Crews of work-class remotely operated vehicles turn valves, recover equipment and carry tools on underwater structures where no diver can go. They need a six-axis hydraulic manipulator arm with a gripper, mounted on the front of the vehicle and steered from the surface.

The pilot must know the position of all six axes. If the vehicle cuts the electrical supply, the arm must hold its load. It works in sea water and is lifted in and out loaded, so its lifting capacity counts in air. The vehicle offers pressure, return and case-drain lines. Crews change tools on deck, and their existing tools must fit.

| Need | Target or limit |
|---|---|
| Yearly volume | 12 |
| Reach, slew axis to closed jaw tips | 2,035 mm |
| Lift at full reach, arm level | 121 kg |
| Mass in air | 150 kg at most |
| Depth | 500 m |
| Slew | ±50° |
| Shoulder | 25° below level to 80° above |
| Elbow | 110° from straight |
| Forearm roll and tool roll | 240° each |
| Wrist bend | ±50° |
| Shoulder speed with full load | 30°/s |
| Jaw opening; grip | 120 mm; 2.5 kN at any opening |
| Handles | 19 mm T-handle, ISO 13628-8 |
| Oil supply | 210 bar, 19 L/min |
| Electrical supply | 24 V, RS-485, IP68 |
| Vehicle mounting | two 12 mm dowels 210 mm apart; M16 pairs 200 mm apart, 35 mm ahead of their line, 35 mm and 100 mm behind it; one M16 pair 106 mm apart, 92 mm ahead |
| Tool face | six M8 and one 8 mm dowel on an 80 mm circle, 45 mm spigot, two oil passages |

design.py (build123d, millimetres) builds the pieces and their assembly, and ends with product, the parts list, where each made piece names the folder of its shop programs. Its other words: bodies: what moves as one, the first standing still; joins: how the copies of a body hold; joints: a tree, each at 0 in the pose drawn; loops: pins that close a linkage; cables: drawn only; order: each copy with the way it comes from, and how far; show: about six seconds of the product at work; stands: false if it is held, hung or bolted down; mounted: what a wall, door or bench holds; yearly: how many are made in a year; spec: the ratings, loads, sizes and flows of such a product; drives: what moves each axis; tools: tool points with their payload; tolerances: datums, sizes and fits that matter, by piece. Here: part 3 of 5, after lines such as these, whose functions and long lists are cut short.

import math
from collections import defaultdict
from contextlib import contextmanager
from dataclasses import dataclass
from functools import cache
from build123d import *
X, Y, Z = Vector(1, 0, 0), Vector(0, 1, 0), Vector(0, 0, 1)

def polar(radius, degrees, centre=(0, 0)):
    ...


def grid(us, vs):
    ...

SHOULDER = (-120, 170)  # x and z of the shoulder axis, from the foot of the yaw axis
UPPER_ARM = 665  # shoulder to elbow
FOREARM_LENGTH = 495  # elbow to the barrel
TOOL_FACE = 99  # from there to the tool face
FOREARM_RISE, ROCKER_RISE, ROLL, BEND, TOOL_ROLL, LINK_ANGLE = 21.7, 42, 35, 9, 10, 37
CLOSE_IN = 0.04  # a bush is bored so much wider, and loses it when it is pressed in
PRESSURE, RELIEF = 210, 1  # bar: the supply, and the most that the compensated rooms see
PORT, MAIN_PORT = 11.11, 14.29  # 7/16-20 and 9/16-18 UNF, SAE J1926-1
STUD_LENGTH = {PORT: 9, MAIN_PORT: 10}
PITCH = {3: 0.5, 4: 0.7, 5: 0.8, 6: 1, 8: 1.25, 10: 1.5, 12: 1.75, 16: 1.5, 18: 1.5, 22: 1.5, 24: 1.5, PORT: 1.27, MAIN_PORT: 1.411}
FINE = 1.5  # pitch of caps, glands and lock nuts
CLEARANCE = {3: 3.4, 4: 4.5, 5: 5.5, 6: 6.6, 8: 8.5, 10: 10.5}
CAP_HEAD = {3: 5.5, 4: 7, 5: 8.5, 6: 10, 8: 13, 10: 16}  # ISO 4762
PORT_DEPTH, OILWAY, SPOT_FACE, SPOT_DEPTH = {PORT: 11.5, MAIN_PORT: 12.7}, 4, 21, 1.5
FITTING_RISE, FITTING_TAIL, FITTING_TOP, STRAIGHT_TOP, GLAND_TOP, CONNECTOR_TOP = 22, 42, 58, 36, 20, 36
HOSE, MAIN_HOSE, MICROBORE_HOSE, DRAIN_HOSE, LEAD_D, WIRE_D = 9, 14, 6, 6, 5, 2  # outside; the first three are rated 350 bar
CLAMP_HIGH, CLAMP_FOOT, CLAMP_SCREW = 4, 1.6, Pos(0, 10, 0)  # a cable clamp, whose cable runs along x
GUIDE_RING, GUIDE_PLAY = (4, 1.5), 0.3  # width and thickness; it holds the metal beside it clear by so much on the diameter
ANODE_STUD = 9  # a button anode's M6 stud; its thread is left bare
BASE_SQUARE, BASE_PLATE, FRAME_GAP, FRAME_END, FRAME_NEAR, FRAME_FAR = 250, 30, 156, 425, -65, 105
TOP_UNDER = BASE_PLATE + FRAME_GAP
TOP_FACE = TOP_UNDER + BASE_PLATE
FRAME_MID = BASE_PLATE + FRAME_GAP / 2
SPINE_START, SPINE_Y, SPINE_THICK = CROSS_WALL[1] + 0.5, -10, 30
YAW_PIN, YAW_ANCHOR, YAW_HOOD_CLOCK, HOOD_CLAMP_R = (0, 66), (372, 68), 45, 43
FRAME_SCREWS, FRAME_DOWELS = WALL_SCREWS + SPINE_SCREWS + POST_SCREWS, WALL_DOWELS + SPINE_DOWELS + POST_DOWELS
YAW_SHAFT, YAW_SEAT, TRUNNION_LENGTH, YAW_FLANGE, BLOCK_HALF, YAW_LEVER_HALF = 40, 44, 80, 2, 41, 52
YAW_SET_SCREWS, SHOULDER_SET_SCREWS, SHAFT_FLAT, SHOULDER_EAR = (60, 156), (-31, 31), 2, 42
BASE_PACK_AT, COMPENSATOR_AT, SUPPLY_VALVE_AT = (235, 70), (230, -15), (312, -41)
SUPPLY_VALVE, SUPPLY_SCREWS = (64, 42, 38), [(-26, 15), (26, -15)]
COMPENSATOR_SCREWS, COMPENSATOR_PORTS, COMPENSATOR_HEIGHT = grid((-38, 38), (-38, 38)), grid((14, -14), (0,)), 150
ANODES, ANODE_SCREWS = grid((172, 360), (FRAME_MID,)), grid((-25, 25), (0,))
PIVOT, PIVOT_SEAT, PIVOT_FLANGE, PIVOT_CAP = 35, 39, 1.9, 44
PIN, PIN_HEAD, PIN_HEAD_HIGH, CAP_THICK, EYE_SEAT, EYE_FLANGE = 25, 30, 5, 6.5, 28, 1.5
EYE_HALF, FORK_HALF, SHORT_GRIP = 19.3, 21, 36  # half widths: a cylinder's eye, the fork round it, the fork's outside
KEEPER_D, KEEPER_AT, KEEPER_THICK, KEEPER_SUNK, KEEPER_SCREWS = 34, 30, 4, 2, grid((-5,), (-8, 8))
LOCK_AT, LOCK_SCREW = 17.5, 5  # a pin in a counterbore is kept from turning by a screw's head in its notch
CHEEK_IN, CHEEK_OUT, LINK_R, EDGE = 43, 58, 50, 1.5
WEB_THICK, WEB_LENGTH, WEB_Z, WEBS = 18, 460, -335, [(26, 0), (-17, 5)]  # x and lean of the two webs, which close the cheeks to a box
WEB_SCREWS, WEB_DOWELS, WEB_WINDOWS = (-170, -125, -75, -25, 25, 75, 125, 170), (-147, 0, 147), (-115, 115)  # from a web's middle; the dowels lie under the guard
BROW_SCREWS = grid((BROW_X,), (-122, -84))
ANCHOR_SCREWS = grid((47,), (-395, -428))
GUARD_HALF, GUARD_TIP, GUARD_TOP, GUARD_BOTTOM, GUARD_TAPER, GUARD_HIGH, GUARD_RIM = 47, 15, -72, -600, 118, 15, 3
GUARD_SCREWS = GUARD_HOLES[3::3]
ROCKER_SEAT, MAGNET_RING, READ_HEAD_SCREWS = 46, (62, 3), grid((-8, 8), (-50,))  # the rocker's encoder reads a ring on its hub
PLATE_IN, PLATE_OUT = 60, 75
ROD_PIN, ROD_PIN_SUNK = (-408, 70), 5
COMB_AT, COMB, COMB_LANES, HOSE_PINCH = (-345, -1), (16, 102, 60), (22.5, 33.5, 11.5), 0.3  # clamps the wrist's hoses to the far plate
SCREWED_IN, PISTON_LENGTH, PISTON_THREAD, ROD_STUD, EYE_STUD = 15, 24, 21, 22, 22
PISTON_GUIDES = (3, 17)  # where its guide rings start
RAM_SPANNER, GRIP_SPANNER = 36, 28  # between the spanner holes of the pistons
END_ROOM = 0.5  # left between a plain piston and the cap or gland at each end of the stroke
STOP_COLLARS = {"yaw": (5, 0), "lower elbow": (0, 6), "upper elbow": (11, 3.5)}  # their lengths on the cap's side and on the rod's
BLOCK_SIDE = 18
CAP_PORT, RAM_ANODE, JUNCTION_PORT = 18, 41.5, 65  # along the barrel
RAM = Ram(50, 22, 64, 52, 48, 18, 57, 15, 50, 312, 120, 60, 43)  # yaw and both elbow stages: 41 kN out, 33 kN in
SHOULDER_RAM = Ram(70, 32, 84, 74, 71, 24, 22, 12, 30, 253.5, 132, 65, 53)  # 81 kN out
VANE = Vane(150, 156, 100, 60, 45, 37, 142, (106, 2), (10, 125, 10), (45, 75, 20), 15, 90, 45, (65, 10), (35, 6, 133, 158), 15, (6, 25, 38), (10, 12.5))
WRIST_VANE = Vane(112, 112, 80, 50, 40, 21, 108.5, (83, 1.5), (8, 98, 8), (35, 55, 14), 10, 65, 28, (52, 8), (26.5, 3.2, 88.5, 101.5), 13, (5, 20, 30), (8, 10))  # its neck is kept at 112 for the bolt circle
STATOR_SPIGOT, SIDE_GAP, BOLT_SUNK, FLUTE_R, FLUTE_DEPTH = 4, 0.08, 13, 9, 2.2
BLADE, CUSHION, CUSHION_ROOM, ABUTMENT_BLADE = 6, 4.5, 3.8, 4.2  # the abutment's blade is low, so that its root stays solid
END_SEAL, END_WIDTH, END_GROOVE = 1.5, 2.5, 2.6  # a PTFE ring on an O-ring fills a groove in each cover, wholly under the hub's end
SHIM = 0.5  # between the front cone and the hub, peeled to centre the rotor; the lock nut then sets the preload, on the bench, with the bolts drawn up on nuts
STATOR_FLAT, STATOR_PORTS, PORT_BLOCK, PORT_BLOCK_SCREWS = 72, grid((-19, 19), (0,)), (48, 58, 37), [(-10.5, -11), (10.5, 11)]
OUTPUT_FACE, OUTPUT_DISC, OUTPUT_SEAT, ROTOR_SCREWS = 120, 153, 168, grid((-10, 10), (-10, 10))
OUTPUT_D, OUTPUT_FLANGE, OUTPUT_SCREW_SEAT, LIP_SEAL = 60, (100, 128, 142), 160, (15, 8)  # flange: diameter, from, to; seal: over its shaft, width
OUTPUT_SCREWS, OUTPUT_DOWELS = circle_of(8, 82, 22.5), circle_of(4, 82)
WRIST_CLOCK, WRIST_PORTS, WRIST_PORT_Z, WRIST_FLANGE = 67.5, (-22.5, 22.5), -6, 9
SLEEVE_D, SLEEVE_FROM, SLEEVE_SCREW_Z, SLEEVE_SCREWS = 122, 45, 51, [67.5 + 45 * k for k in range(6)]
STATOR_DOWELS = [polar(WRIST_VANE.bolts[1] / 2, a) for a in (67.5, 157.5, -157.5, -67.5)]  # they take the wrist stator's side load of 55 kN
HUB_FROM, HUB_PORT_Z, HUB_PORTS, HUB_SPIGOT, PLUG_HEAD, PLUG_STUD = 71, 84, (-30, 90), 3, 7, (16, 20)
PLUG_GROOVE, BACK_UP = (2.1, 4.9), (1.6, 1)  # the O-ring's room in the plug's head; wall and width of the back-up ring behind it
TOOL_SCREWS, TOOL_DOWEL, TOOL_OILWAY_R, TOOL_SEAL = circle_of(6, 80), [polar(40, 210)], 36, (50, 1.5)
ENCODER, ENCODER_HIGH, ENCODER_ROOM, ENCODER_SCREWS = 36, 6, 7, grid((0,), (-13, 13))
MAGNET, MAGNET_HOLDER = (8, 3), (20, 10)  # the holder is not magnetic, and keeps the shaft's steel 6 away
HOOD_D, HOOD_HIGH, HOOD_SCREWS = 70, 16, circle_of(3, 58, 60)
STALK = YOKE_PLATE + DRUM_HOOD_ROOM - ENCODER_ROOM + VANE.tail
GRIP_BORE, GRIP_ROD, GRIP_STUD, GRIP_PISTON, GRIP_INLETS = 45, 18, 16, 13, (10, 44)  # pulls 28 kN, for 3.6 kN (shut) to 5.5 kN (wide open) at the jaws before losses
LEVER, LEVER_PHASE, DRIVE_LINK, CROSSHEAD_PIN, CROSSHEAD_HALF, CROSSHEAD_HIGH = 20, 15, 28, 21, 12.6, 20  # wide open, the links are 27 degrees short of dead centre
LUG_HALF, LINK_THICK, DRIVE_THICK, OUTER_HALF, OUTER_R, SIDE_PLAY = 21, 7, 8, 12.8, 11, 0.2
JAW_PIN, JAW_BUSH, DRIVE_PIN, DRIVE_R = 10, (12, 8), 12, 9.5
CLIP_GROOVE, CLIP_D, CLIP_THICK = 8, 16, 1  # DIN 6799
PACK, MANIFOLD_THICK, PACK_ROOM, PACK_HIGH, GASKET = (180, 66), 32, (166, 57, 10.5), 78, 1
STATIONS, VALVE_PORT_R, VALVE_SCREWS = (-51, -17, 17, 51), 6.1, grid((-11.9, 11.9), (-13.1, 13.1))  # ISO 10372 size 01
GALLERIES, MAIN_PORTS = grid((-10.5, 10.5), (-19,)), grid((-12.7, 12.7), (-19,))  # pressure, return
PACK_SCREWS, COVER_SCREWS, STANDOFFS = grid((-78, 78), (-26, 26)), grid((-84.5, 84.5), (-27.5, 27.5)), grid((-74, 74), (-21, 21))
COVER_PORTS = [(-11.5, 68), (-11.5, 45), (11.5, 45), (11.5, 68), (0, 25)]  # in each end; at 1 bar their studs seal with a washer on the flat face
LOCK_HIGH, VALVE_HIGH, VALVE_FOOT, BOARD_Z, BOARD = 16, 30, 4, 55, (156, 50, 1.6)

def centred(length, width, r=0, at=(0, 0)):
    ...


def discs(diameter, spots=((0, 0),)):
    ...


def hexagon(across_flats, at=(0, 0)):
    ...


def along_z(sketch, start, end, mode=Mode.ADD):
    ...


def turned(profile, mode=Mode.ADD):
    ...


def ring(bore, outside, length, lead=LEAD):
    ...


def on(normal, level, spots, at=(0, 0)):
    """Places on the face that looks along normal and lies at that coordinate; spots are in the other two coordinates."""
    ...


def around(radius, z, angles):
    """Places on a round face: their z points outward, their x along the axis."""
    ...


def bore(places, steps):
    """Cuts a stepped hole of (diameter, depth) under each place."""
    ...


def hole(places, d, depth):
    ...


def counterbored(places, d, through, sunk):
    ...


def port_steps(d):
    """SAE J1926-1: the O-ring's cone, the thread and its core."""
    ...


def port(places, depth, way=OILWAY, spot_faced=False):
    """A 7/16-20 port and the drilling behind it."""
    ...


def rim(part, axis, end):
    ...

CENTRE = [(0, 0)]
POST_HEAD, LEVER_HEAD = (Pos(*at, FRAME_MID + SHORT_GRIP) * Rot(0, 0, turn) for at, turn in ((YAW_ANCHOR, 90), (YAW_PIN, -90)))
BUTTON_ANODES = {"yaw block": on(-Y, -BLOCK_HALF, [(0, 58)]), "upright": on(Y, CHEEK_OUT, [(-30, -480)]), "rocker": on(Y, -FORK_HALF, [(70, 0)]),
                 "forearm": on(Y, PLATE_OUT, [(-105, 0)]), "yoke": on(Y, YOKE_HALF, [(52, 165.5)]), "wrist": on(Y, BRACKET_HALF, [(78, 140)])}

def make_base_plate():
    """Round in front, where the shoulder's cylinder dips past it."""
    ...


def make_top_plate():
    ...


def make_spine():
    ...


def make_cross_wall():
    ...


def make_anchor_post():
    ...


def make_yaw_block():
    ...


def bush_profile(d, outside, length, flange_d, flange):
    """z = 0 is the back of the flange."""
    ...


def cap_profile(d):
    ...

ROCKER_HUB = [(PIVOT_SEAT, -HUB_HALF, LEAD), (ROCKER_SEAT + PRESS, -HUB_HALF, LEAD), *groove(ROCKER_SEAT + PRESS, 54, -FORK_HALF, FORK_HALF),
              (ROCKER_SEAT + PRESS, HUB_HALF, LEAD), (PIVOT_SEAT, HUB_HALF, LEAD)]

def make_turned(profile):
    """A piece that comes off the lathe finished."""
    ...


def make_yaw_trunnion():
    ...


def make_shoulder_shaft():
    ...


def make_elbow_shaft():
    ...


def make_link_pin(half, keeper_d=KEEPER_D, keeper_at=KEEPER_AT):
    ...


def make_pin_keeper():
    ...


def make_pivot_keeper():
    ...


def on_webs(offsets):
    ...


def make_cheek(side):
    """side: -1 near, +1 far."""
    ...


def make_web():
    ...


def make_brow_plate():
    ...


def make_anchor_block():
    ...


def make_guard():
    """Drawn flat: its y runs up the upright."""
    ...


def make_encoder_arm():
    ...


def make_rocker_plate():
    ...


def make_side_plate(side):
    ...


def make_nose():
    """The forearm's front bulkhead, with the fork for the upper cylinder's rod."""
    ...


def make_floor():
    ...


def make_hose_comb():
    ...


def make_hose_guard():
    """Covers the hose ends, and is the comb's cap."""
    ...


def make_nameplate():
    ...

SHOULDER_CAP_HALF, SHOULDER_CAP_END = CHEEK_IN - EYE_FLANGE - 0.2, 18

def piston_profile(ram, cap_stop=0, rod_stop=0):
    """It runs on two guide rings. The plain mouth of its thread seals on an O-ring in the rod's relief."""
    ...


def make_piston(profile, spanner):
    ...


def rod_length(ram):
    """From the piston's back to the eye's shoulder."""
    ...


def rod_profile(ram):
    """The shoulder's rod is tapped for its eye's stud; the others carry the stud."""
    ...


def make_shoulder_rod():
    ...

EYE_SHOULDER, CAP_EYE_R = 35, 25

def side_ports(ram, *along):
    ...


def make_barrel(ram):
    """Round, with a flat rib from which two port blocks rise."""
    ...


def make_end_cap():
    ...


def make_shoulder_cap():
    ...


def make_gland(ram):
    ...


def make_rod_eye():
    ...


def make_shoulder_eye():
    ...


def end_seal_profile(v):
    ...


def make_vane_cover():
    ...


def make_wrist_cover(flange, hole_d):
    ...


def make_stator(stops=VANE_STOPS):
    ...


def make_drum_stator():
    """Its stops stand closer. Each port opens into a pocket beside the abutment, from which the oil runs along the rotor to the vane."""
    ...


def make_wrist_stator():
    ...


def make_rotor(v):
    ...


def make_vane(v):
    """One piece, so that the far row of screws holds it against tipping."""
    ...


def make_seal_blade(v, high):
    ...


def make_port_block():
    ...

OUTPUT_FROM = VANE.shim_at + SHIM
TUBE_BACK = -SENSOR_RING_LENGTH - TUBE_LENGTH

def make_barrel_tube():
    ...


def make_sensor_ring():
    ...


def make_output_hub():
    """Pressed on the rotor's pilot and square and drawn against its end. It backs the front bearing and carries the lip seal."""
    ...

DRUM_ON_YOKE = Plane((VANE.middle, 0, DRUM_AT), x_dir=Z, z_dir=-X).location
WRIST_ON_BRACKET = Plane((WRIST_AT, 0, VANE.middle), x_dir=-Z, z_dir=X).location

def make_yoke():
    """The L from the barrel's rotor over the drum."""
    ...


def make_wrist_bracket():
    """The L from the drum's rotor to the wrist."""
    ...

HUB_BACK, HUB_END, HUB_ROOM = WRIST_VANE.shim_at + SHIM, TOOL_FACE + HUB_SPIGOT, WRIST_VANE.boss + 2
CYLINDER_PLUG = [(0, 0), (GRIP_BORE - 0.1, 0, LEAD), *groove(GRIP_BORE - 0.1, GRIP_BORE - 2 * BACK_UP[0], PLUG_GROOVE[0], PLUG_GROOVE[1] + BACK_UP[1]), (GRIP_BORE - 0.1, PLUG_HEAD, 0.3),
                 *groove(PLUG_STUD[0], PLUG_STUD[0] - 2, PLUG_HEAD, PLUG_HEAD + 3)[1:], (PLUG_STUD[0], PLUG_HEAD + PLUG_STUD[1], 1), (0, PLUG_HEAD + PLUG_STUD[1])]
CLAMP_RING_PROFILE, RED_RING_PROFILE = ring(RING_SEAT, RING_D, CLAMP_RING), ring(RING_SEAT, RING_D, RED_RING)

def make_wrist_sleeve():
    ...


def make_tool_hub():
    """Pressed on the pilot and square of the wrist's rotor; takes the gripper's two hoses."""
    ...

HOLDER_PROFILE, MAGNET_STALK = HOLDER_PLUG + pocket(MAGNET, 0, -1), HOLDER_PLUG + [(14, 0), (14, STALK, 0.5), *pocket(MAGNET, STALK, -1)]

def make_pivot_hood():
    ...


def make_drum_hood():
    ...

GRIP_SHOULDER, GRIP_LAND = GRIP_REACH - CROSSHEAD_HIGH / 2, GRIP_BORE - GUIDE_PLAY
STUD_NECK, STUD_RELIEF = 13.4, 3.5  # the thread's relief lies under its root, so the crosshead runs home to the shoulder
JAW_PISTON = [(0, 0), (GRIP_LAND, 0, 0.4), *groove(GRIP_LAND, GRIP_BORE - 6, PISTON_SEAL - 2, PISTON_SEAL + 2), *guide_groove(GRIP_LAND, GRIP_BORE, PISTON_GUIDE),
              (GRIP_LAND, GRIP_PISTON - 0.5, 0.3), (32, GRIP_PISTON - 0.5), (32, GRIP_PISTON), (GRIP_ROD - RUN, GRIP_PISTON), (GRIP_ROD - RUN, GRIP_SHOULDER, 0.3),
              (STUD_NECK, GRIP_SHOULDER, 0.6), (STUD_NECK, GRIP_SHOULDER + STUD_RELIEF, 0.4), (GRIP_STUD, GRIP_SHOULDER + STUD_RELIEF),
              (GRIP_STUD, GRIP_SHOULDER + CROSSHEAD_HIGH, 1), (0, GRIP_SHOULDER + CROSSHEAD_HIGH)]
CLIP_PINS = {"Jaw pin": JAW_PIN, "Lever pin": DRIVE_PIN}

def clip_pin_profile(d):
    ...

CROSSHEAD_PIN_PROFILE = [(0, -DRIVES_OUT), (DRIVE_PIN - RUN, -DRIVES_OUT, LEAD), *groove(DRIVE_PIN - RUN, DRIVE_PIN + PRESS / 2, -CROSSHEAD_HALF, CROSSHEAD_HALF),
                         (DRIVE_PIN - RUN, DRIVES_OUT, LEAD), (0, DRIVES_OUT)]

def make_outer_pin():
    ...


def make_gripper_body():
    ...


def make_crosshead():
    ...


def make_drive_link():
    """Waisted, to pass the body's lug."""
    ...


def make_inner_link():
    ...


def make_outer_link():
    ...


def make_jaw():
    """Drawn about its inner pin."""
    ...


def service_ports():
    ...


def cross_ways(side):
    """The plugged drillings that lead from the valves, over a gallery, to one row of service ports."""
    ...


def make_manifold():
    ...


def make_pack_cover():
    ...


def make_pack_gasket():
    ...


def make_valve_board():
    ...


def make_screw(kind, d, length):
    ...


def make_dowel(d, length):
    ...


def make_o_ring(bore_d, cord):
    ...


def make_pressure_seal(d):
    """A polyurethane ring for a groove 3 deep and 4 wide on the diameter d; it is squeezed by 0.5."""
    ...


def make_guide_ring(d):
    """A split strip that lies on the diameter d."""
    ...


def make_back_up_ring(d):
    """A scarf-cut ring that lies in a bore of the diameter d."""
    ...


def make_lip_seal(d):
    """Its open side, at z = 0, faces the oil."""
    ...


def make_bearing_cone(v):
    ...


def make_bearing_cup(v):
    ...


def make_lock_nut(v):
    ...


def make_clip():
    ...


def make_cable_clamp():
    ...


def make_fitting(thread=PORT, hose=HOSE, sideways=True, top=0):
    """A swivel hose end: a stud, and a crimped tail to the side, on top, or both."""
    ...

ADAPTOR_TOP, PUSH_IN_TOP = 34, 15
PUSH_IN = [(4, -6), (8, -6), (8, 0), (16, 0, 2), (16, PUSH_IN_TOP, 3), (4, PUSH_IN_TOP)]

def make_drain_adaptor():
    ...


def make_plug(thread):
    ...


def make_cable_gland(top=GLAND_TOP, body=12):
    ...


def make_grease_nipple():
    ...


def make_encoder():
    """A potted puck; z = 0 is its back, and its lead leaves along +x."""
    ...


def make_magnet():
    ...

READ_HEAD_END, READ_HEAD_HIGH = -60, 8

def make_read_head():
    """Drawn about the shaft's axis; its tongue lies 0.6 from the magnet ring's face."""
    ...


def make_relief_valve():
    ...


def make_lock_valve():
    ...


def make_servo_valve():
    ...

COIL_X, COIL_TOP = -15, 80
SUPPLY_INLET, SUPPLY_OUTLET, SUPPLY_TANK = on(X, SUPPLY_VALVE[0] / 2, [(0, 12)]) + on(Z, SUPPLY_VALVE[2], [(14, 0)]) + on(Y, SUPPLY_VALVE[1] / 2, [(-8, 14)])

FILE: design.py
def make_supply_valve():
    """The inlet is in its end, the outlet on top beside the coil, the tank port in its side."""
    length, width, high = SUPPLY_VALVE
    with BuildPart() as part:
        along_z(centred(length, width, 2) - discs(CLEARANCE[6], SUPPLY_SCREWS), 0, high)
        along_z(discs(26, [(COIL_X, 0)]), high, COIL_TOP)
        bore([SUPPLY_INLET, SUPPLY_OUTLET], port_steps(MAIN_PORT))
        bore([SUPPLY_TANK], port_steps(PORT))
    return part.part


def make_standoff():
    with BuildPart() as part:
        along_z(hexagon(5.5), 0, BOARD_Z)
        along_z(discs(3), -6, 0)
        hole(on(Z, BOARD_Z, CENTRE), 3, 8)
    return part.part


def make_compensator():
    """Oil lies over a rolling diaphragm; the spring room below is open to the sea."""
    with BuildPart() as part:
        turned([(0, 0), (80, 0), (80, 95), (92, 95), (92, 107), (80, 107), (80, COMPENSATOR_HEIGHT, 6), (0, COMPENSATOR_HEIGHT)])
        along_z(centred(90, 90, 6) - discs(CLEARANCE[6], COMPENSATOR_SCREWS), 0, 6)
        hole([p for z in (30, 65) for p in around(41, z, range(0, 360, 60))], 12, 6)
        port(on(Z, COMPENSATOR_HEIGHT, COMPENSATOR_PORTS), 30)
    return part.part


def make_anode():
    with BuildPart() as part:
        along_z(centred(90, 40, 10), 0, 20)
        chamfer(rim(part, Axis.Z, -1), 4)
        counterbored(on(Z, 20, ANODE_SCREWS), 6, 20, 14)
    return part.part


# ================================================================ the list of pieces
ALUMINIUM, BRONZE, TITANIUM = "aluminium 6061-T6", "phosphor bronze", "titanium grade 2"
SHAFT_STEEL = "stainless steel 420"
BLACK, HARD_COAT, KHAKI, PURPLE, RED, BLUE, TAN = (f"{dye} anodised aluminium" for dye in ("#1b1a1c", "#2e2a22", "#77705c", "#7c2457", "#d8202a", "#1d4f94", "#b9824a"))
BRIGHT, MIRROR, STEEL, POLISHED, BLACKENED = "aluminium", "polished aluminium", "stainless steel", "chrome", "blackened steel"
PIECES, MAKERS = {}, {}


def thread(male, d, start, end, pitch=None, at=(0, 0)):
    return {"male": male, "d": d, "pitch": pitch or PITCH[d], "from": [*at, start], "to": [*at, end]}


def port_thread(place, d):
    return {**thread(False, d, 0, 0), "from": list(place.position), "to": list((place * Pos(0, 0, -PORT_DEPTH[d])).position)}


def made(name, material, finish, maker, *sizes, **more):
    PIECES[name] = {"folder": name.lower().replace(" ", "_"), "material": material, "finish": finish, **more}
    MAKERS[name] = maker, sizes


def bought(name, sold_as, finish, maker, *sizes, **more):
    PIECES[name] = {"bought": sold_as, "finish": finish, **more}
    MAKERS[name] = maker, sizes
    return name


def screw(d, length, kind="ISO4762", black=False):
    name = {"ISO4762": "Screw", "ISO7380": "Button screw", "ISO10642": "Countersunk screw", "ISO4026": "Set screw"}[kind]
    return bought(f"{name} M{d}x{length}" + " black" * black, f"{kind} M{d}x{length}", BLACKENED if black else STEEL, make_screw, kind, d, length,
                  material="stainless steel 316")


def o_ring(bore_d, cord):
    return bought(f"O-ring {bore_d}x{cord}", f"ORING {bore_d}x{cord}", "black rubber", make_o_ring, bore_d, cord, material="rubber NBR")


def dowel(d, length):
    return bought(f"Dowel {d}x{length}", f"ISO2338 {d}x{length}", STEEL, make_dowel, d, length, material="stainless steel 316")


def pressure_seal(kind, d):
    return bought(f"{kind} {d}", f"{kind.lower()} {d}x{d + 6}x4, polyurethane, 400 bar", "#2a8f6a plastic", make_pressure_seal, d, material="TPU")


def guide_ring(d):
    width, thick = GUIDE_RING
    return bought(f"Guide ring {d:g}", f"split guide ring {d:g}x{d + 2 * thick:g}x{width}, filled PTFE", "dark grey plastic", make_guide_ring, d, material="PTFE", flexible=True)


def back_up_ring(d):
    wall, width = BACK_UP
    return bought(f"Back-up ring {d:g}", f"scarf-cut back-up ring {d - 2 * wall:g}x{d:g}x{width}, PTFE", "white plastic", make_back_up_ring, d, material="PTFE", flexible=True)


@cache
def shape(name):
    maker, sizes = MAKERS[name]
    return maker(*sizes)


made("Base plate", ALUMINIUM, BLACK, make_base_plate)
made("Top plate", ALUMINIUM, BLACK, make_top_plate)
made("Spine", ALUMINIUM, BLACK, make_spine)
made("Cross wall", ALUMINIUM, BLACK, make_cross_wall)
made("Anchor post", ALUMINIUM, BLACK, make_anchor_post)
made("Yaw block", ALUMINIUM, BLACK, make_yaw_block)
made("Yaw trunnion", SHAFT_STEEL, STEEL, make_yaw_trunnion)
made("Shoulder shaft", SHAFT_STEEL, STEEL, make_shoulder_shaft)
made("Elbow shaft", SHAFT_STEEL, STEEL, make_elbow_shaft)
LINED = "PTFE-lined on a bronze back, for sea water without grease, 140 MPa"
for bush_name, size in (("Yaw bush", (YAW_SHAFT, YAW_SEAT, 26, 53, YAW_FLANGE)), ("Pivot bush", (PIVOT, PIVOT_SEAT, 16, 47, PIVOT_FLANGE)), ("Eye bush", (PIN, EYE_SEAT, 16.5, 35, EYE_FLANGE))):
    bought(bush_name, "flanged plain bush {}x{}x{}, ".format(*size) + LINED, "bronze", make_turned, bush_profile(*size), material=BRONZE)
bought("Jaw bush", "plain bush {}x{}x{}, ".format(JAW_PIN, *JAW_BUSH) + LINED, "bronze", make_turned, ring(JAW_PIN + CLOSE_IN / 2, JAW_BUSH[0] + CLOSE_IN, JAW_BUSH[1], 0.3), material=BRONZE)
made("Rocker hub", "stainless steel 316", STEEL, make_turned, ROCKER_HUB)
PIN_GRIPS = {"Short pin": SHORT_GRIP, "Sunk pin": SHORT_GRIP, "Upright pin": CHEEK_OUT, "Forearm pin": PLATE_OUT - ROD_PIN_SUNK}
for pin_name, grip in PIN_GRIPS.items():
    made(pin_name, SHAFT_STEEL, STEEL, make_link_pin, grip, *((CAP_HEAD[LOCK_SCREW], LOCK_AT) if pin_name == "Sunk pin" else ()))
made("Pin cap", "stainless steel 316", STEEL, make_turned, cap_profile(PIN_HEAD))
made("Pivot cap", "stainless steel 316", STEEL, make_turned, cap_profile(PIVOT_CAP))
made("Pin keeper", ALUMINIUM, KHAKI, make_pin_keeper)
made("Pivot keeper", BRONZE, "bronze", make_pivot_keeper)
made("Near cheek", ALUMINIUM, BLACK, make_cheek, -1)
made("Far cheek", ALUMINIUM, BLACK, make_cheek, 1)
made("Web", ALUMINIUM, BLACK, make_web)
made("Brow plate", ALUMINIUM, BLACK, make_brow_plate)
made("Anchor block", ALUMINIUM, BLACK, make_anchor_block)
made("Guard", ALUMINIUM, BRIGHT, make_guard)
made("Encoder arm", ALUMINIUM, BLACK, make_encoder_arm)
made("Rocker plate", ALUMINIUM, PURPLE, make_rocker_plate)
made("Near side plate", ALUMINIUM, BLACK, make_side_plate, -1)
made("Far side plate", ALUMINIUM, BLACK, make_side_plate, 1)
made("Nose", ALUMINIUM, BLACK, make_nose)
made("Floor", ALUMINIUM, BLACK, make_floor)
made("Nameplate", "aluminium 5052-H32", BLUE, make_nameplate)
made("Hose comb", "acetal (POM)", "black plastic", make_hose_comb)
made("Hose guard", "aluminium 5052-H32", BLACK, make_hose_guard)
for kind, size, cap_maker in (("Cylinder", RAM, make_end_cap), ("Shoulder", SHOULDER_RAM, make_shoulder_cap)):
    made(f"{kind} barrel", *((ALUMINIUM, HARD_COAT) if size is RAM else (SHAFT_STEEL, STEEL)), make_barrel, size,  # the shoulder's wide, thin mouths need steel
         threads=[thread(False, size.thread, 4, SCREWED_IN, FINE), thread(False, size.thread, size.length - 4, size.length - SCREWED_IN, FINE)])
    made(f"{kind} cap", ALUMINIUM, TAN if size is RAM else HARD_COAT, cap_maker, threads=[thread(True, size.thread, size.neck + 3.6, size.neck + SCREWED_IN, FINE)])
    made(f"{kind} gland", BRONZE, "bronze", make_gland, size, threads=[thread(True, size.thread, -3.6, -SCREWED_IN, FINE)])
PISTONS = {"yaw": "Cylinder piston", "shoulder": "Shoulder piston", "lower elbow": "Lower elbow piston", "upper elbow": "Upper elbow piston"}

made(PISTONS["shoulder"], BRONZE, "bronze", make_piston, piston_profile(SHOULDER_RAM), RAM_SPANNER, threads=[thread(False, SHOULDER_RAM.rod_thread, PISTON_THREAD, 0)])
for stage, collars in STOP_COLLARS.items():
    made(PISTONS[stage], BRONZE, "bronze", make_piston, piston_profile(RAM, *collars), RAM_SPANNER, threads=[thread(False, RAM.rod_thread, PISTON_THREAD, -collars[0])])
made("Cylinder rod", SHAFT_STEEL, POLISHED, make_turned, rod_profile(RAM),
     threads=[thread(True, RAM.rod_thread, PISTON_THREAD, 1), thread(True, RAM.rod_thread, rod_length(RAM) + 3, rod_length(RAM) + ROD_STUD)])
made("Cylinder eye", "stainless steel 316", STEEL, make_rod_eye, threads=[thread(False, RAM.rod_thread, -RAM.eye, ROD_STUD + 2.5 - RAM.eye)])
made("Shoulder rod", SHAFT_STEEL, POLISHED, make_shoulder_rod,
     threads=[thread(True, SHOULDER_RAM.rod_thread, PISTON_THREAD, 1), thread(False, EYE_STUD, rod_length(SHOULDER_RAM), rod_length(SHOULDER_RAM) - ROD_STUD - 2.5)])
made("Shoulder eye", SHAFT_STEEL, STEEL, make_shoulder_eye, threads=[thread(True, EYE_STUD, -SHOULDER_RAM.eye - 3, -SHOULDER_RAM.eye - ROD_STUD)])
made("Barrel tube", ALUMINIUM, MIRROR, make_barrel_tube)
made("Sensor ring", ALUMINIUM, MIRROR, make_sensor_ring)
made("Vane cover", TITANIUM, POLISHED, make_vane_cover)
made("Vane stator", ALUMINIUM, BLACK, make_stator)
made("Drum stator", ALUMINIUM, BLACK, make_drum_stator)
made("Wrist rear cover", ALUMINIUM, BLACK, make_wrist_cover, WRIST_VANE.cover, CLEARANCE[8])
made("Wrist front cover", SHAFT_STEEL, STEEL, make_wrist_cover, WRIST_FLANGE, 8)
made("Wrist stator", SHAFT_STEEL, BLACKENED, make_wrist_stator)
for kind, size, bearing, nut, grams in (("Vane", VANE, "32009X", "KM9", (220, 120, 120)), ("Wrist", WRIST_VANE, "32907", "KM7", (78, 42, 55))):
    made(f"{kind} rotor", SHAFT_STEEL, STEEL, make_rotor, size, threads=[thread(True, size.journal, size.tail + size.nut[1], size.tail, FINE)])
    made("Vane" if size is VANE else "Wrist vane", SHAFT_STEEL, STEEL, make_vane, size)
    made(f"{kind} seal blade", "PTFE", "dark grey plastic", make_seal_blade, size, size.blade_high)  # carbon-filled
    made(f"{kind} abutment blade", "PTFE", "dark grey plastic", make_seal_blade, size, ABUTMENT_BLADE)
    made(f"{kind} end seal", "PTFE", "dark grey plastic", make_turned, end_seal_profile(size))
    sold = f"tapered roller bearing {bearing} " + "x".join(map(str, size.bearing))
    bought(f"{kind} bearing cone", sold, "steel", make_bearing_cone, size, material="bearing steel 100Cr6", grams=grams[0])
    bought(f"{kind} bearing cup", sold, "steel", make_bearing_cup, size, material="bearing steel 100Cr6", grams=grams[1])
    bought(f"{kind} lock nut", f"shaft nut {nut} M{size.journal}x1.5", "steel", make_lock_nut, size, material="stainless steel 316", grams=grams[2],
           threads=[thread(False, size.journal, size.nut[1], 0, FINE)])
    bought(f"{kind} shim", f"laminated shim ring {size.journal}x{size.journal + 10}x{SHIM}, peels in steps of 0.025", STEEL, make_turned, ring(size.journal + 0.1, size.journal + 10, SHIM, 0.1),
           material="stainless steel 316")
    bought(f"{kind} seal cushion", f"NBR round cord {CUSHION} x {size.width}", "black rubber", make_turned,
           [(0, -size.width / 2), (CUSHION, -size.width / 2), (CUSHION, size.width / 2), (0, size.width / 2)], material="rubber NBR")
made("Output hub", SHAFT_STEEL, BLACKENED, make_output_hub)
made("Port block", ALUMINIUM, BLACK, make_port_block)
made("Yoke", ALUMINIUM, BLACK, make_yoke)
made("Wrist bracket", ALUMINIUM, BLACK, make_wrist_bracket)
made("Wrist sleeve", ALUMINIUM, BLACK, make_wrist_sleeve)
made("Tool hub", SHAFT_STEEL, BLACKENED, make_tool_hub)
made("Cylinder plug", SHAFT_STEEL, STEEL, make_piston, CYLINDER_PLUG, GRIP_SPANNER, threads=[thread(True, PLUG_STUD[0], PLUG_HEAD + 3, PLUG_HEAD + PLUG_STUD[1])])
made("Clamp ring", ALUMINIUM, BRIGHT, make_turned, CLAMP_RING_PROFILE)
made("Red ring", ALUMINIUM, RED, make_turned, RED_RING_PROFILE)
made("Pivot hood", ALUMINIUM, BLACK, make_pivot_hood)
made("Drum hood", ALUMINIUM, BLACK, make_drum_hood)
made("Magnet holder", "stainless steel 316", STEEL, make_turned, HOLDER_PROFILE)
made("Magnet stalk", "stainless steel 316", STEEL, make_turned, MAGNET_STALK)
made("Gripper body", TITANIUM, STEEL, make_gripper_body)
made("Jaw piston", SHAFT_STEEL, STEEL, make_piston, JAW_PISTON, GRIP_SPANNER, threads=[thread(True, GRIP_STUD, GRIP_SHOULDER + STUD_RELIEF, GRIP_SHOULDER + CROSSHEAD_HIGH)])
made("Crosshead", SHAFT_STEEL, STEEL, make_crosshead, threads=[thread(False, GRIP_STUD, -CROSSHEAD_HIGH / 2, CROSSHEAD_HIGH / 2)])
made("Drive link", BRONZE, "bronze", make_drive_link)
made("Inner link", SHAFT_STEEL, STEEL, make_inner_link)
made("Outer link", TITANIUM, STEEL, make_outer_link)
made("Jaw", TITANIUM, "#6a7078 titanium", make_jaw)
for pin_name, size in CLIP_PINS.items():
    made(pin_name, SHAFT_STEEL, STEEL, make_turned, clip_pin_profile(size))
made("Crosshead pin", SHAFT_STEEL, STEEL, make_turned, CROSSHEAD_PIN_PROFILE)
made("Outer pin", SHAFT_STEEL, STEEL, make_outer_pin)
bought("Clip", f"DIN6799 {CLIP_GROOVE}", STEEL, make_clip, material="stainless steel 316", flexible=True)
made("Manifold", ALUMINIUM, BLACK, make_manifold)
made("Pack cover", ALUMINIUM, BLACK, make_pack_cover)
made("Pack gasket", "rubber NBR", "black rubber", make_pack_gasket)
made("Valve board", "FR4", "green plastic", make_valve_board)

STUD = dict(material="stainless steel 316", threads=[thread(True, PORT, 0, -STUD_LENGTH[PORT])])
MAIN_STUD = dict(material="stainless steel 316", threads=[thread(True, MAIN_PORT, 0, -STUD_LENGTH[MAIN_PORT])])
GLAND_STUD = dict(material="stainless steel 316", threads=[thread(True, PORT, 0, -7)])
bought("Hose elbow", "swivel hose end 90 degrees, 7/16-20 UNF, 350 bar", STEEL, make_fitting, **STUD)
bought("Hose tee", "swivel run tee with two hose ends, 7/16-20 UNF, 350 bar", STEEL, make_fitting, PORT, HOSE, True, FITTING_TOP, **STUD)
bought("Hose end", "straight swivel hose end, 7/16-20 UNF, 350 bar", STEEL, make_fitting, PORT, HOSE, False, STRAIGHT_TOP, **STUD)
bought("Drain valve", "check valve 0.7 bar with hose end, 7/16-20 UNF", STEEL, make_fitting, PORT, HOSE, False, FITTING_TOP, **STUD)
bought("Relief valve", f"subsea relief and bleed valve, {RELIEF} bar, 7/16-20 UNF", STEEL, make_relief_valve, **STUD)
bought("Return tee", "swivel run tee with two hose ends, one reduced, 9/16-18 UNF, 350 bar", STEEL, make_fitting, MAIN_PORT, MAIN_HOSE, True, FITTING_TOP, **MAIN_STUD)
bought("Main hose end", "straight swivel hose end, 9/16-18 UNF, 350 bar", STEEL, make_fitting, MAIN_PORT, MAIN_HOSE, False, STRAIGHT_TOP, **MAIN_STUD)
bought("Main hose elbow", "swivel hose end 90 degrees, 9/16-18 UNF, 350 bar", STEEL, make_fitting, MAIN_PORT, MAIN_HOSE, **MAIN_STUD)
bought("Drain adaptor", "swivel adaptor 7/16-20 UNF to M8x1", "brass", make_drain_adaptor, material="brass CW617N",
       threads=[thread(True, PORT, 0, -STUD_LENGTH[PORT]), thread(False, 8, ADAPTOR_TOP, ADAPTOR_TOP - 8, 1)])
bought("Push-in fitting", "push-in fitting M8x1 for 6 mm tube", "#2a3fd0 plastic", make_turned, PUSH_IN, material="acetal (POM)", threads=[thread(True, 8, 0, -6, 1)])
bought("Port plug", "hollow hex plug with captive seal, 7/16-20 UNF", STEEL, make_plug, PORT, **STUD)
bought("Main port plug", "hollow hex plug with captive seal, 9/16-18 UNF", STEEL, make_plug, MAIN_PORT, **MAIN_STUD)
bought("Oilway plug", "sealing plug M6 with thread sealant, 350 bar", STEEL, make_screw, "ISO4026", 6, 5, material="stainless steel 316", threads=[thread(True, 6, 0, -5)])
bought("Cable gland", "subsea cable gland 7/16-20 UNF for 3 to 5 mm cable, 60 bar", STEEL, make_cable_gland, **GLAND_STUD)
bought("Cable clamp", "rubber-lined P-clamp for 5 mm cable, M4", STEEL, make_cable_clamp, material="stainless steel 316", grams=4)
bought("Bulkhead connector", "wet-mate bulkhead connector with wire tails, and its moulded plug: 4 pins, keyed, 7/16-20 UNF, 300 V 5 A", "black rubber",
       make_cable_gland, CONNECTOR_TOP, 15, grams=50, **GLAND_STUD)
bought("Grease nipple", "long grease nipple M6, DIN 71412", STEEL, make_grease_nipple, material="stainless steel 316", threads=[thread(True, 6, 0, -6)])
for seal_name, size in (("Lip seal", OUTPUT_D), ("Wrist lip seal", WRIST_VANE.boss)):
    bought(seal_name, f"pressure-rated radial shaft seal {size}x{size + LIP_SEAL[0]}x{LIP_SEAL[1]} NBR, 5 bar", "black rubber", make_lip_seal, size, material="rubber NBR", grams=22)
bought("Spacer", f"spacer tube 5.3x10x{COMB[2]}", STEEL, make_turned, ring(5.3, 10, COMB[2], 0.2), material="stainless steel 316")
bought("Encoder", "potted absolute magnetic angle encoder, 17 bit, RS-485, 5 V 0.2 W, 60 bar, with lead", "dark grey plastic", make_encoder, material="PBT-GF30", grams=25)
bought("Encoder magnet", "diametric SmCo magnet in a sealed stainless can {} x {}".format(*MAGNET), STEEL, make_magnet, material="stainless steel 316", grams=1.2)
bought("Read head", "potted off-axis absolute magnetic read head, 17 bit, RS-485, 5 V 0.2 W, 60 bar, with lead", "dark grey plastic", make_read_head, material="PBT-GF30", grams=12)
bought("Magnet ring", "encapsulated axial magnet ring for the read head, {}x{}x{}".format(ROCKER_SEAT, *MAGNET_RING), "dark grey plastic", make_turned,
       ring(ROCKER_SEAT + 0.15, *MAGNET_RING, 0.2), material="stainless steel 316", grams=28)
bought("Lock valve", "pilot-operated double check and relief sandwich valve with port O-rings, ISO 10372-01, 280 bar", STEEL, make_lock_valve, material="stainless steel 316", grams=150)
bought("Servo valve", "two-stage servo valve with port O-rings, ISO 10372-01, 7 L/min at 70 bar drop, 280 bar, coil 10 mA 1000 ohm", "#c9a23a paint", make_servo_valve, material="stainless steel 316", grams=190)
bought("Supply valve", "subsea pilot-operated 3/2 solenoid valve, normally closed, 25 L/min, 280 bar, 24 V 8 W, with moulded lead", STEEL, make_supply_valve,
       material="stainless steel 316", grams=850, threads=[port_thread(SUPPLY_INLET, MAIN_PORT), port_thread(SUPPLY_OUTLET, MAIN_PORT), port_thread(SUPPLY_TANK, PORT)])
bought("Standoff", "hexagon standoff M3x55, male-female", STEEL, make_standoff, material="stainless steel 316", threads=[thread(True, 3, 0, -6), thread(False, 3, BOARD_Z, BOARD_Z - 8)])
bought("Compensator", "spring-loaded rolling-diaphragm oil compensator, 0.25 L, 0.5 bar", "dark grey plastic", make_compensator, material="acetal (POM)", grams=1100,
       threads=[port_thread(place, PORT) for place in on(Z, COMPENSATOR_HEIGHT, COMPENSATOR_PORTS)])
bought("Anode", "bolt-on zinc anode 90x40x20", "zinc", make_anode, material="zinc", grams=460)
bought("Button anode", "zinc button anode 22x12 on an M6 stud", "zinc", make_turned, [(0, -ANODE_STUD), (6, -ANODE_STUD, 0.6), (6, 0), (22, 0), (22, 12, 3), (0, 12)],
       material="zinc", threads=[thread(True, 6, 0, -ANODE_STUD)])

# ================================================================ putting it together, in order
places, bodies = defaultdict(list), defaultdict(list)
order, joins, joints, loops, flows = [], [], [], [], []
open_steps = [order]
FLIP = Rot(180, 0, 0)


@dataclass
class Bench:
    """A frame on one body of the robot. What is put on it gets its place, its body and its step in the order of assembly."""
    frame: Location
    body: str

    def at(self, place=Location(), body=None):
        return Bench(self.frame * place, body or self.body)

    def point(self, *p):
        return [round(v, 3) for v in (self.frame * Pos(*p)).position]

    def way(self, v):
        return [round(c, 6) for c in ((self.frame * Pos(Vector(v))).position - self.frame.position).normalized()]

    def put(self, piece, way=Z, travel=80, pressed_in=None):
        places[piece].append(self.frame)
        copy = f"{piece}-{len(places[piece])}"
        bodies[self.body].append(copy)
        open_steps[-1].append({"put": [copy], "from": self.way(way), "travel": travel} if open_steps[-1] else {"put": [copy]})
        if pressed_in:
            joins.append([copy, pressed_in, "press"])
        return copy

    def each(self, piece, spots, sunk=0, travel=60, pressed_in=None, way=Z):
        """One copy at each place; those that come the same way share a step."""
        steps, copies = open_steps[-1], []
        for spot in spots:
            copies.append(self.at(spot * Pos(0, 0, -sunk)).put(piece, way, travel, pressed_in))
            if len(copies) > 1 and steps[-1]["from"] == steps[-2]["from"]:
                steps[-2]["put"].append(copies[-1])
                steps.pop()
        return copies

    def screws(self, d, length, spots, sunk=0, **kind):
        return self.each(screw(d, length, **kind), spots, sunk, length + max(sunk, 0) + 5)

    @contextmanager
    def group(self, name, way=Z, travel=150):
        open_steps.append([])
        yield self
        order.append({"group": name, "steps": open_steps.pop()})
        open_steps[-1].append({"put": ["@" + name], "from": self.way(way), "travel": travel} if open_steps[-1] else {"put": ["@" + name]})

    def joint(self, name, parent, axis=Z, kind="hinge", **more):
        joints.append({"name": name, "type": kind, "on": parent.body, "moves": self.body, "at": self.point(0, 0, 0), "axis": self.way(axis), **more})

    def pinned(self, other, at, axis=Y):
        loops.append({"between": [self.body, other.body], "at": self.point(*at), "axis": self.way(axis)})

    def oil_flows(self, start, end):
        flows.append({"of": "hydraulic oil", "bar": PRESSURE, "in": self.point(*start), "out": self.point(*end), "bore": 3})

    def via(self, *points):
        """Points that a hose or cable passes."""
        return [[self.body, self.point(*p)] for p in points]

    def heading(self, point, way):
        return [self.body, self.point(*point), self.way(way)]

    def elbow(self, spot, aim, piece="Hose elbow", travel=12):
        """Screws in a hose end and swivels its tail along aim, and gives where the hose leaves it; a tee gives two such ends."""
        face = Plane(spot)
        aim = Vector(aim) - face.z_dir * Vector(aim).dot(face.z_dir)
        fitting = self.at(Plane(face.origin, x_dir=aim, z_dir=face.z_dir).location)
        fitting.put(piece, Z, travel)
        side = fitting.heading((FITTING_TAIL, 0, FITTING_RISE), X)
        return (side, fitting.heading((0, 0, FITTING_TOP), Z)) if piece.endswith("tee") else side

    def straight(self, spot, piece="Hose end", top=STRAIGHT_TOP):
        self.at(spot).put(piece, Z, 12)
        return self.at(spot).heading((0, 0, top), Z)


BASE = Bench(Location(), "base")
TURRET = BASE.at(body="yaw block")
UPRIGHT = BASE.at(Pos(SHOULDER[0], 0, SHOULDER[1] + UPPER_ARM), "upright")
ROCKER = UPRIGHT.at(Rot(0, -ROCKER_RISE, 0), "rocker")
FOREARM = UPRIGHT.at(Rot(0, FOREARM_RISE, 0), "forearm")
BARREL = FOREARM.at(Plane((TUBE_BACK - FOREARM_LENGTH, 0, 0), x_dir=Z, z_dir=-X).location)
YOKE = BARREL.at(Rot(0, 0, ROLL), "yoke")
DRUM = YOKE.at(DRUM_ON_YOKE)
BRACKET = DRUM.at(Rot(0, 0, BEND), "wrist")
WRIST = BRACKET.at(WRIST_ON_BRACKET)
TOOL = WRIST.at(Rot(0, 0, TOOL_ROLL), "gripper")
GRIPPER = TOOL.at(Pos(0, 0, TOOL_FACE))


def fit_cap(bench, spot, piece="Pin cap"):
    bench.at(spot).put(piece, Z, 20)
    bench.screws(8, 20, [spot], -CAP_THICK + 0.04, kind="ISO10642")


def fit_pin(bench, piece, head):
    """A link pin whose head seats at that place, with its cap on the other side."""
    length = 2 * PIN_GRIPS[piece] + 0.2
    bench.at(head).put(piece, Z, length + 50)
    fit_cap(bench, head * Pos(0, 0, -length) * FLIP)


def fit_sunk_pin(bench, head):
    fit_pin(bench, "Sunk pin", head)
    bench.screws(LOCK_SCREW, 10, [head * Pos(LOCK_AT, 0, 0)])


def fit_anode(bench):
    bench.each("Button anode", BUTTON_ANODES[bench.body], travel=15)


def fit_kept_pin(bench, piece, head, sunk=0):
    fit_pin(bench, piece, head)
    keeper = bench.at(head * Pos(KEEPER_AT, 0, -sunk))
    keeper.put("Pin keeper", Z, 20)
    keeper.screws(4, 10, on(Z, KEEPER_THICK, KEEPER_SCREWS), kind="ISO7380")


def fit_magnet(bench, shaft, piece="Magnet holder", reach=0):
    holder = bench.put(piece, Z, 20)
    joins.extend([[holder, shaft, "glue"], [bench.at(Pos(0, 0, reach)).put("Encoder magnet", Z, 20), holder, "glue"]])


def fit_encoder(bench, spot):
    """Gives where the lead leaves the encoder."""
    encoder = bench.at(spot)
    encoder.put("Encoder", Z, 40)
    encoder.screws(3, 6, on(Z, ENCODER_HIGH, ENCODER_SCREWS), 4)
    return encoder.heading((ENCODER / 2, 0, ENCODER_HIGH / 2), X)


def fit_clamp(bench, spot):
    """Gives where the cable runs through the clamp."""
    clamp = bench.at(spot)
    clamp.put("Cable clamp", Z, 20)
    clamp.screws(4, 10, [CLAMP_SCREW], -CLAMP_FOOT, kind="ISO7380")
    return [clamp.heading((x, 0, CLAMP_HIGH), X) for x in (-6, 6)]


def fit_pivot_hood(name, bench):
    with bench.group(name, Z, 40):
        bench.put("Pivot hood")
        lead = fit_encoder(bench, Pos(0, 0, ENCODER_ROOM) * FLIP)
    bench.screws(4, 20, on(Z, HOOD_HIGH, HOOD_SCREWS), 4)
    return lead


def fit_cylinder(name, ram, cap_end, rod_end, ports_toward):
    """Builds a cylinder and lays it between two pins, each (bench, point). Gives the barrel's bench, and the barrel and piston that drive."""
    kind = "Cylinder" if ram is RAM else "Shoulder"
    lost_in, lost_out = (max(collar - END_ROOM, 0) for collar in STOP_COLLARS.get(name, (0, 0)))
    start, end = (Vector(bench.point(*p)) for bench, p in (cap_end, rod_end))
    axis, length = (end - start).normalized(), (end - start).length
    cap = Bench(Plane(start, x_dir=ports_toward - axis * ports_toward.dot(axis), z_dir=axis).location, f"{name} barrel")
    barrel, gland = cap.at(Pos(0, 0, ram.neck)), cap.at(Pos(0, 0, ram.neck + ram.length))
    eye = cap.at(Pos(0, 0, length), f"{name} rod")
    rod = eye.at(Pos(0, 0, -ram.eye - rod_length(ram)))
    static_seal, cap_half = o_ring(ram.seal, 2.5), EYE_HALF if ram is RAM else SHOULDER_CAP_HALF
    with cap.group(f"{name} cylinder", X, 120):
        tube = barrel.put(f"{kind} barrel")
        barrel.each("Oilway plug", on(X, ram.block, grid((0,), (CAP_PORT, ram.rod_port))), travel=15)
        barrel.each("Button anode", side_ports(ram, RAM_ANODE), travel=15)
        with rod.group(f"{name} piston and rod", -Z, 380):  # through a thin fitting sleeve, which keeps the seal off the mouth's thread
            rod.put(f"{kind} rod")
            rod.at(Pos(0, 0, (PISTON_THREAD + PISTON_LENGTH) / 2)).put(o_ring(ram.rod_thread - 2.5, 1.5), -Z, 30)
            piston = rod.put(PISTONS[name], -Z, 40)
            rod.at(Pos(0, 0, PISTON_LENGTH / 2)).put(pressure_seal("Piston seal", ram.bore - 6), -Z, 30)
            for z in PISTON_GUIDES:
                rod.at(Pos(0, 0, z)).put(guide_ring(ram.bore - 2 * GUIDE_RING[1]), -Z, 30)
        with gland.group(f"{name} gland", Z, 200):
            gland.put(f"{kind} gland")
            gland.at(Pos(0, 0, -3)).put(pressure_seal("Rod seal", ram.rod), -Z, 30)
            gland.at(Pos(0, 0, ram.gland - 4)).put(pressure_seal("Wiper seal", ram.rod), Z, 30)
            gland.at(Pos(0, 0, -1.8)).put(static_seal, -Z, 30)
        with eye.group(f"{name} eye", Z, 40):  # tightened against a pin spanner in the piston
            eye.each("Eye bush", on(Y, -EYE_HALF, CENTRE) + on(-Y, EYE_HALF, CENTRE), way=-Z, pressed_in=eye.put(f"{kind} eye"))
        with cap.group(f"{name} cap", -Z, 40):
            end_cap = cap.put(f"{kind} cap")
            cap.each("Eye bush", on(Y, -cap_half, CENTRE) + on(-Y, cap_half, CENTRE), way=-Z, pressed_in=end_cap)
            barrel.at(Pos(0, 0, 1.8)).put(static_seal, Z, 30)
            if ram is RAM:
                cap.each("Grease nipple", on(X, CAP_EYE_R - SPOT_DEPTH, CENTRE), travel=15)
    cap.joint(f"{name} cylinder swing", cap_end[0], Y)
    rod.joint(f"{name} stroke", cap, Z, "slide", range=[round(ram.closed + lost_in - length, 2), round(ram.closed + ram.stroke - lost_out - length, 2)])
    eye.pinned(rod_end[0], (0, 0, 0))
    for z in (CAP_PORT, ram.rod_port):
        barrel.oil_flows((ram.port_x, BLOCK_SIDE - 9, z), (ram.bore / 2 - 6, 0, z))
    return barrel, [tube, piston]


def fit_output_hub(name, rotor, shaft):
    with rotor.group(f"{name} output hub", Z, 60):
        hub = rotor.put("Output hub", pressed_in=shaft)
        rotor.at(Pos(0, 0, OUTPUT_FROM + 5)).put(o_ring(VANE.journal - 0.5, 2), -Z, 20)
        rotor.each(dowel(8, 20), on(Z, OUTPUT_FLANGE[2], OUTPUT_DOWELS), 10, pressed_in=hub)
    rotor.screws(8, 25, on(Z, OUTPUT_SEAT, ROTOR_SCREWS))


def fit_tool_hub(housing, shaft):
    housing.at(Pos(0, 0, SLEEVE_FROM)).put("Wrist sleeve")
    housing.screws(5, 12, around(SLEEVE_D / 2, SLEEVE_SCREW_Z, SLEEVE_SCREWS), kind="ISO7380")
    with TOOL.group("tool hub", Z, 50):
        hub = TOOL.put("Tool hub", pressed_in=shaft)
        TOOL.at(Pos(0, 0, HUB_FROM + LIP_SEAL[1]) * FLIP).put("Wrist lip seal", Z, 20, hub)
        TOOL.each(dowel(8, 16), on(Z, TOOL_FACE, TOOL_DOWEL), 9, pressed_in=hub)
        GRIPPER.at(Pos(0, 0, -0.375 * TOOL_SEAL[1])).put(o_ring(*TOOL_SEAL), Z, 20)
    with TOOL.at(Pos(0, 0, HUB_END + PLUG_HEAD) * FLIP).group("cylinder plug", -Z, 40) as plug:
        plug.put("Cylinder plug")
        plug.at(Pos(0, 0, PLUG_GROOVE[1])).put(back_up_ring(GRIP_BORE), -Z, 20)
        plug.at(Pos(0, 0, sum(PLUG_GROOVE) / 2)).put(o_ring(GRIP_BORE - 4, 2), -Z, 20)


def fit_vane_actuator(name, v, housing, output):
    """Builds a vane actuator, closed by its hub and with its bearings set, and stands it on its mounting face. Gives the stator and rotor that drive."""
    kind, vane = ("Vane", "Vane") if v is VANE else ("Wrist", "Wrist vane")
    rotor, middle = output.at(Rot(0, 0, 180)), Pos(0, 0, v.middle)
    walls = {"rear": Pos(0, 0, v.cover) * FLIP, "front": Pos(0, 0, v.front)}
    with housing.group(f"{name} actuator", Z, 90):
        shaft = rotor.put(f"{kind} rotor")
        fit_magnet(rotor.at(Pos(0, 0, v.tail) * FLIP), shaft, *(("Magnet stalk", STALK) if name == "drum" else ()))
        rotor.at(middle).put(vane, X, 30)
        rotor.at(middle).screws(*v.screw[:2], on(X, v.screw[2], v.screw_spots))
        rotor.at(middle * Pos(v.hub / 2 + CUSHION_ROOM / 2, 0, 0)).put(f"{kind} seal cushion", X, 20)
        rotor.at(middle * Pos(v.bore / 2 - v.blade_high - 0.07, 0, 0)).put(f"{kind} seal blade", X, 20)
        stator = housing.at(middle).put("Drum stator" if name == "drum" else f"{kind} stator", Z, 130)
        housing.at(middle * Pos(v.hub / 2 + ABUTMENT_BLADE + CUSHION_ROOM / 2, 0, 0)).put(f"{kind} seal cushion", Z, 130)
        housing.at(middle * Pos(v.hub / 2 + 0.02, 0, 0)).put(f"{kind} abutment blade", Z, 130)
        for end, wall in walls.items():
            if v is WRIST_VANE:
                housing.at(wall).each(dowel(6, 12), on(Z, 0, STATOR_DOWELS), 5.7, pressed_in=stator)
            with housing.at(wall).group(f"{name} {end} cover", Z, 90) as bench:
                cover = bench.put("Vane cover" if v is VANE else f"Wrist {end} cover")
                bench.at(Pos(0, 0, 4.5)).put(pressure_seal("Rotary seal", v.journal), -Z, 20)
                bench.at(Pos(0, 0, 0.375 * v.seal[1])).put(o_ring(*v.seal), -Z, 20)
                bench.at(Pos(0, 0, (END_GROOVE + END_SEAL - SIDE_GAP) / 2)).put(o_ring(v.hub - 4, 1.5), -Z, 20)
                bench.at(Pos(0, 0, -SIDE_GAP)).put(f"{kind} end seal", -Z, 20)
                if end == "rear":
                    bench.at(Pos(0, 0, v.depth - 4)).put(o_ring(v.boss - 4, 2), Z, 20)
                cone = rotor.at(wall * Pos(0, 0, v.wall)).put(f"{kind} bearing cone", Z, 50, shaft)
                open_steps[-1].pop()  # the cone is pressed on after the cover, but is listed with its cup
                bench.at(Pos(0, 0, v.wall)).put(f"{kind} bearing cup", Z, 50, cover)
                open_steps[-1][-1]["put"].append(cone)
        rotor.at(Pos(0, 0, v.shim_at)).put(f"{kind} shim", Z, 50)
        if v is VANE:
            housing.at(Pos(0, 0, v.front + v.depth - LIP_SEAL[1])).put("Lip seal", Z, 50, cover)
            fit_output_hub(name, rotor, shaft)
        else:
            fit_tool_hub(housing, shaft)
        rotor.at(Pos(0, 0, v.tail)).put(f"{kind} lock nut", -Z, 70)
    if v is VANE:
        for y, _ in STATOR_PORTS:
            housing.oil_flows((STATOR_FLAT + PORT_BLOCK[0] - 9, y, v.middle), (v.bore / 2 - 12, y, v.middle))
    else:
        for angle in WRIST_PORTS:
            housing.oil_flows(*[(*polar(r, angle), v.middle + WRIST_PORT_Z) for r in (v.band / 2 - 10, v.bore / 2 - 5)])
    return [stator, shaft]


def fit_port_block(housing, aims):
    block = housing.at(Pos(STATOR_FLAT, 0, VANE.middle))
    with block.group(f"{housing.body} port block", X, 30):
        block.put("Port block")
        block.each(o_ring(6, 1.5), on(-X, 0.57, STATOR_PORTS), travel=10)
    block.screws(6, 50, on(X, PORT_BLOCK[0], PORT_BLOCK_SCREWS), 9)
    return [block.elbow(spot, aim) for spot, aim in zip(on(X, PORT_BLOCK[0], STATOR_PORTS), aims)]


def cover_ports(end):
    """Four about the board, two above it and two below, then one lower still."""
    return on(X * end, end * PACK[0] / 2, COVER_PORTS)


def build_valve_pack(pack, connectors):
    """The connectors' wires are plugged into the board while the cover is held over it."""
    pack.put("Manifold")
    pack.each("Oilway plug", cross_ways(-1) + cross_ways(1), travel=15)
    for x in STATIONS:
        station = pack.at(Pos(x, 0, 0))
        station.put("Lock valve")
        station.at(Pos(0, 0, LOCK_HIGH)).put("Servo valve")
        station.screws(4, 25, on(Z, LOCK_HIGH + VALVE_FOOT, VALVE_SCREWS))
    pack.each("Standoff", on(Z, 0, STANDOFFS))
    pack.at(Pos(0, 0, BOARD_Z)).put("Valve board")
    pack.screws(3, 6, on(Z, BOARD_Z + BOARD[2], STANDOFFS))
    pack.at(Pos(0, 0, -0.1 * GASKET)).put("Pack gasket", Z, 90)
    with pack.group(f"{pack.body} pack cover", Z, 90):
        pack.put("Pack cover")
        pack.each("Bulkhead connector", connectors, travel=12)
    pack.screws(5, 90, on(Z, GASKET + PACK_HIGH, COVER_SCREWS))


def gallery_ports(end):
    return on(X * end, end * PACK[0] / 2, MAIN_PORTS)


def fit_cheek(piece, side):
    """The elbow bush's flange lies outside, the shoulder bush's inside."""
    seats = on(-Y * side, side * CHEEK_OUT, CENTRE) + on(Y * side, side * CHEEK_IN, [(0, -UPPER_ARM)])
    UPRIGHT.each("Pivot bush", seats, travel=30, way=-Z, pressed_in=UPRIGHT.put(piece))


def fit_jaw_bushes(bench, host, spots):
    bench.each("Jaw bush", on(Y, LUG_HALF, spots) + on(-Y, -LUG_HALF, spots), JAW_BUSH[1], 20, host)


def flat(p):
    return p[0], 0, p[1]


# ---------------------------------------------------------------- base and yaw axis
base_plate = BASE.put("Base plate")
BASE.at(Pos(0, 0, BASE_PLATE) * FLIP).put("Yaw bush", -Z, 50, base_plate)
BASE.each(dowel(12, 36), on(Z, BASE_PLATE, FRAME_DOWELS), 18, pressed_in=base_plate)
TURRET.put("Yaw block")
fit_anode(TURRET)

TURRET.at(Pos(0, 0, TRUNNION_LENGTH + 1) * FLIP).put("Yaw trunnion", Z, 100)
yaw_shaft = TURRET.at(Pos(0, 0, TOP_FACE - TRUNNION_LENGTH)).put("Yaw trunnion", Z, 100)
fit_magnet(TURRET.at(Pos(0, 0, TOP_FACE)), yaw_shaft)
TURRET.screws(10, 20, on(X, YAW_SHAFT / 2 - SHAFT_FLAT + 20, grid((0,), YAW_SET_SCREWS)), kind="ISO4026")
BASE.put("Cross wall", Z, 40)
BASE.put("Spine", Z, 40)
BASE.put("Anchor post", Z, 40)
BASE.screws(10, 35, on(-Z, 0, FRAME_SCREWS), 11)
YAW_RAM, yaw_drive = fit_cylinder("yaw", RAM, (BASE, (*YAW_ANCHOR, FRAME_MID)), (TURRET, (*YAW_PIN, FRAME_MID)), Y)
fit_sunk_pin(BASE, POST_HEAD)
fit_sunk_pin(TURRET, LEVER_HEAD)
BASE_PACK = BASE.at(Pos(*BASE_PACK_AT, TOP_FACE + MANIFOLD_THICK))
with BASE.group("top plate", Z, 60):
    top_plate = BASE.put("Top plate")
    BASE.at(Pos(0, 0, TOP_UNDER)).put("Yaw bush", -Z, 50, top_plate)
    BASE.each(dowel(12, 36), on(-Z, TOP_UNDER, FRAME_DOWELS), 18, pressed_in=top_plate)
    with BASE_PACK.group("base valve pack", Z, 40):
        build_valve_pack(BASE_PACK, cover_ports(-1)[:4] + cover_ports(1)[:4])
    BASE.screws(6, 16, on(-Z, TOP_UNDER, PACK_SCREWS, BASE_PACK_AT), 22)
    base_ends = [BASE_PACK.elbow(spot, (-0.1, 1, 0), travel=45) for spot in service_ports()]
BASE.screws(10, 35, on(Z, TOP_FACE, FRAME_SCREWS), 11)
yaw_lead = fit_pivot_hood("yaw hood", BASE.at(Pos(0, 0, TOP_FACE) * Rot(0, 0, YAW_HOOD_CLOCK)))
SUPPLY = BASE.at(Pos(*SUPPLY_VALVE_AT, TOP_FACE))
SUPPLY.put("Supply valve")
SUPPLY.screws(6, 50, on(Z, SUPPLY_VALVE[2], SUPPLY_SCREWS))
COMPENSATOR = BASE.at(Pos(*COMPENSATOR_AT, TOP_FACE))
COMPENSATOR.put("Compensator")
COMPENSATOR.screws(6, 16, on(Z, 6, COMPENSATOR_SCREWS))
for anode in on(-Y, SPINE_Y - SPINE_THICK / 2, ANODES):
    BASE.at(anode).put("Anode")
    BASE.at(anode).screws(6, 16, on(Z, 6, ANODE_SCREWS))

# ---------------------------------------------------------------- upright and shoulder
with UPRIGHT.group("upright", Z, 150):
    with UPRIGHT.group("far cheek"):
        fit_cheek("Far cheek", 1)
        READ_HEAD = UPRIGHT.at(on(-Y, CHEEK_IN, CENTRE)[0])
        READ_HEAD.put("Read head", Z, 20)
        READ_HEAD.screws(3, 10, on(Z, READ_HEAD_HIGH, READ_HEAD_SCREWS), 4)
        fit_anode(UPRIGHT)
    for web_name, (web_x, lean) in zip(("rear web", "front web"), WEBS):
        with UPRIGHT.at(Pos(web_x, 0, WEB_Z) * Rot(0, -lean, 0)).group(web_name, -Y, 30) as WEB:
            web = WEB.put("Web")
            for hand in (-1, 1):
                WEB.each(dowel(10, 24), on(Y * hand, hand * CHEEK_IN, grid((0,), WEB_DOWELS)), 15.5, pressed_in=web)
    UPRIGHT.put("Anchor block", -Y, 30)
    UPRIGHT.put("Brow plate", -Y, 30)
    with UPRIGHT.group("near cheek", -Y, 30):
        fit_cheek("Near cheek", -1)
    for hand in (-1, 1):
        UPRIGHT.screws(8, 20, on(Y * hand, hand * CHEEK_OUT, on_webs(WEB_SCREWS) + ANCHOR_SCREWS), 8.5, black=True)
        UPRIGHT.screws(4, 20, on(Y * hand, hand * CHEEK_OUT, BROW_SCREWS), 5, black=True)
GUARD = UPRIGHT.at(on(-Y, -CHEEK_OUT, CENTRE)[0])
GUARD.put("Guard")
GUARD.screws(6, 16, on(Z, GUARD_HIGH, GUARD_SCREWS), 9)
SHOULDER_SHAFT = TURRET.at(Plane((SHOULDER[0], -CHEEK_OUT - 0.5, SHOULDER[1]), x_dir=Z, z_dir=Y).location)
shoulder_shaft = SHOULDER_SHAFT.put("Shoulder shaft", -Z, 140)
fit_magnet(SHOULDER_SHAFT.at(Pos(0, 0, 2 * CHEEK_OUT + 0.5)), shoulder_shaft)
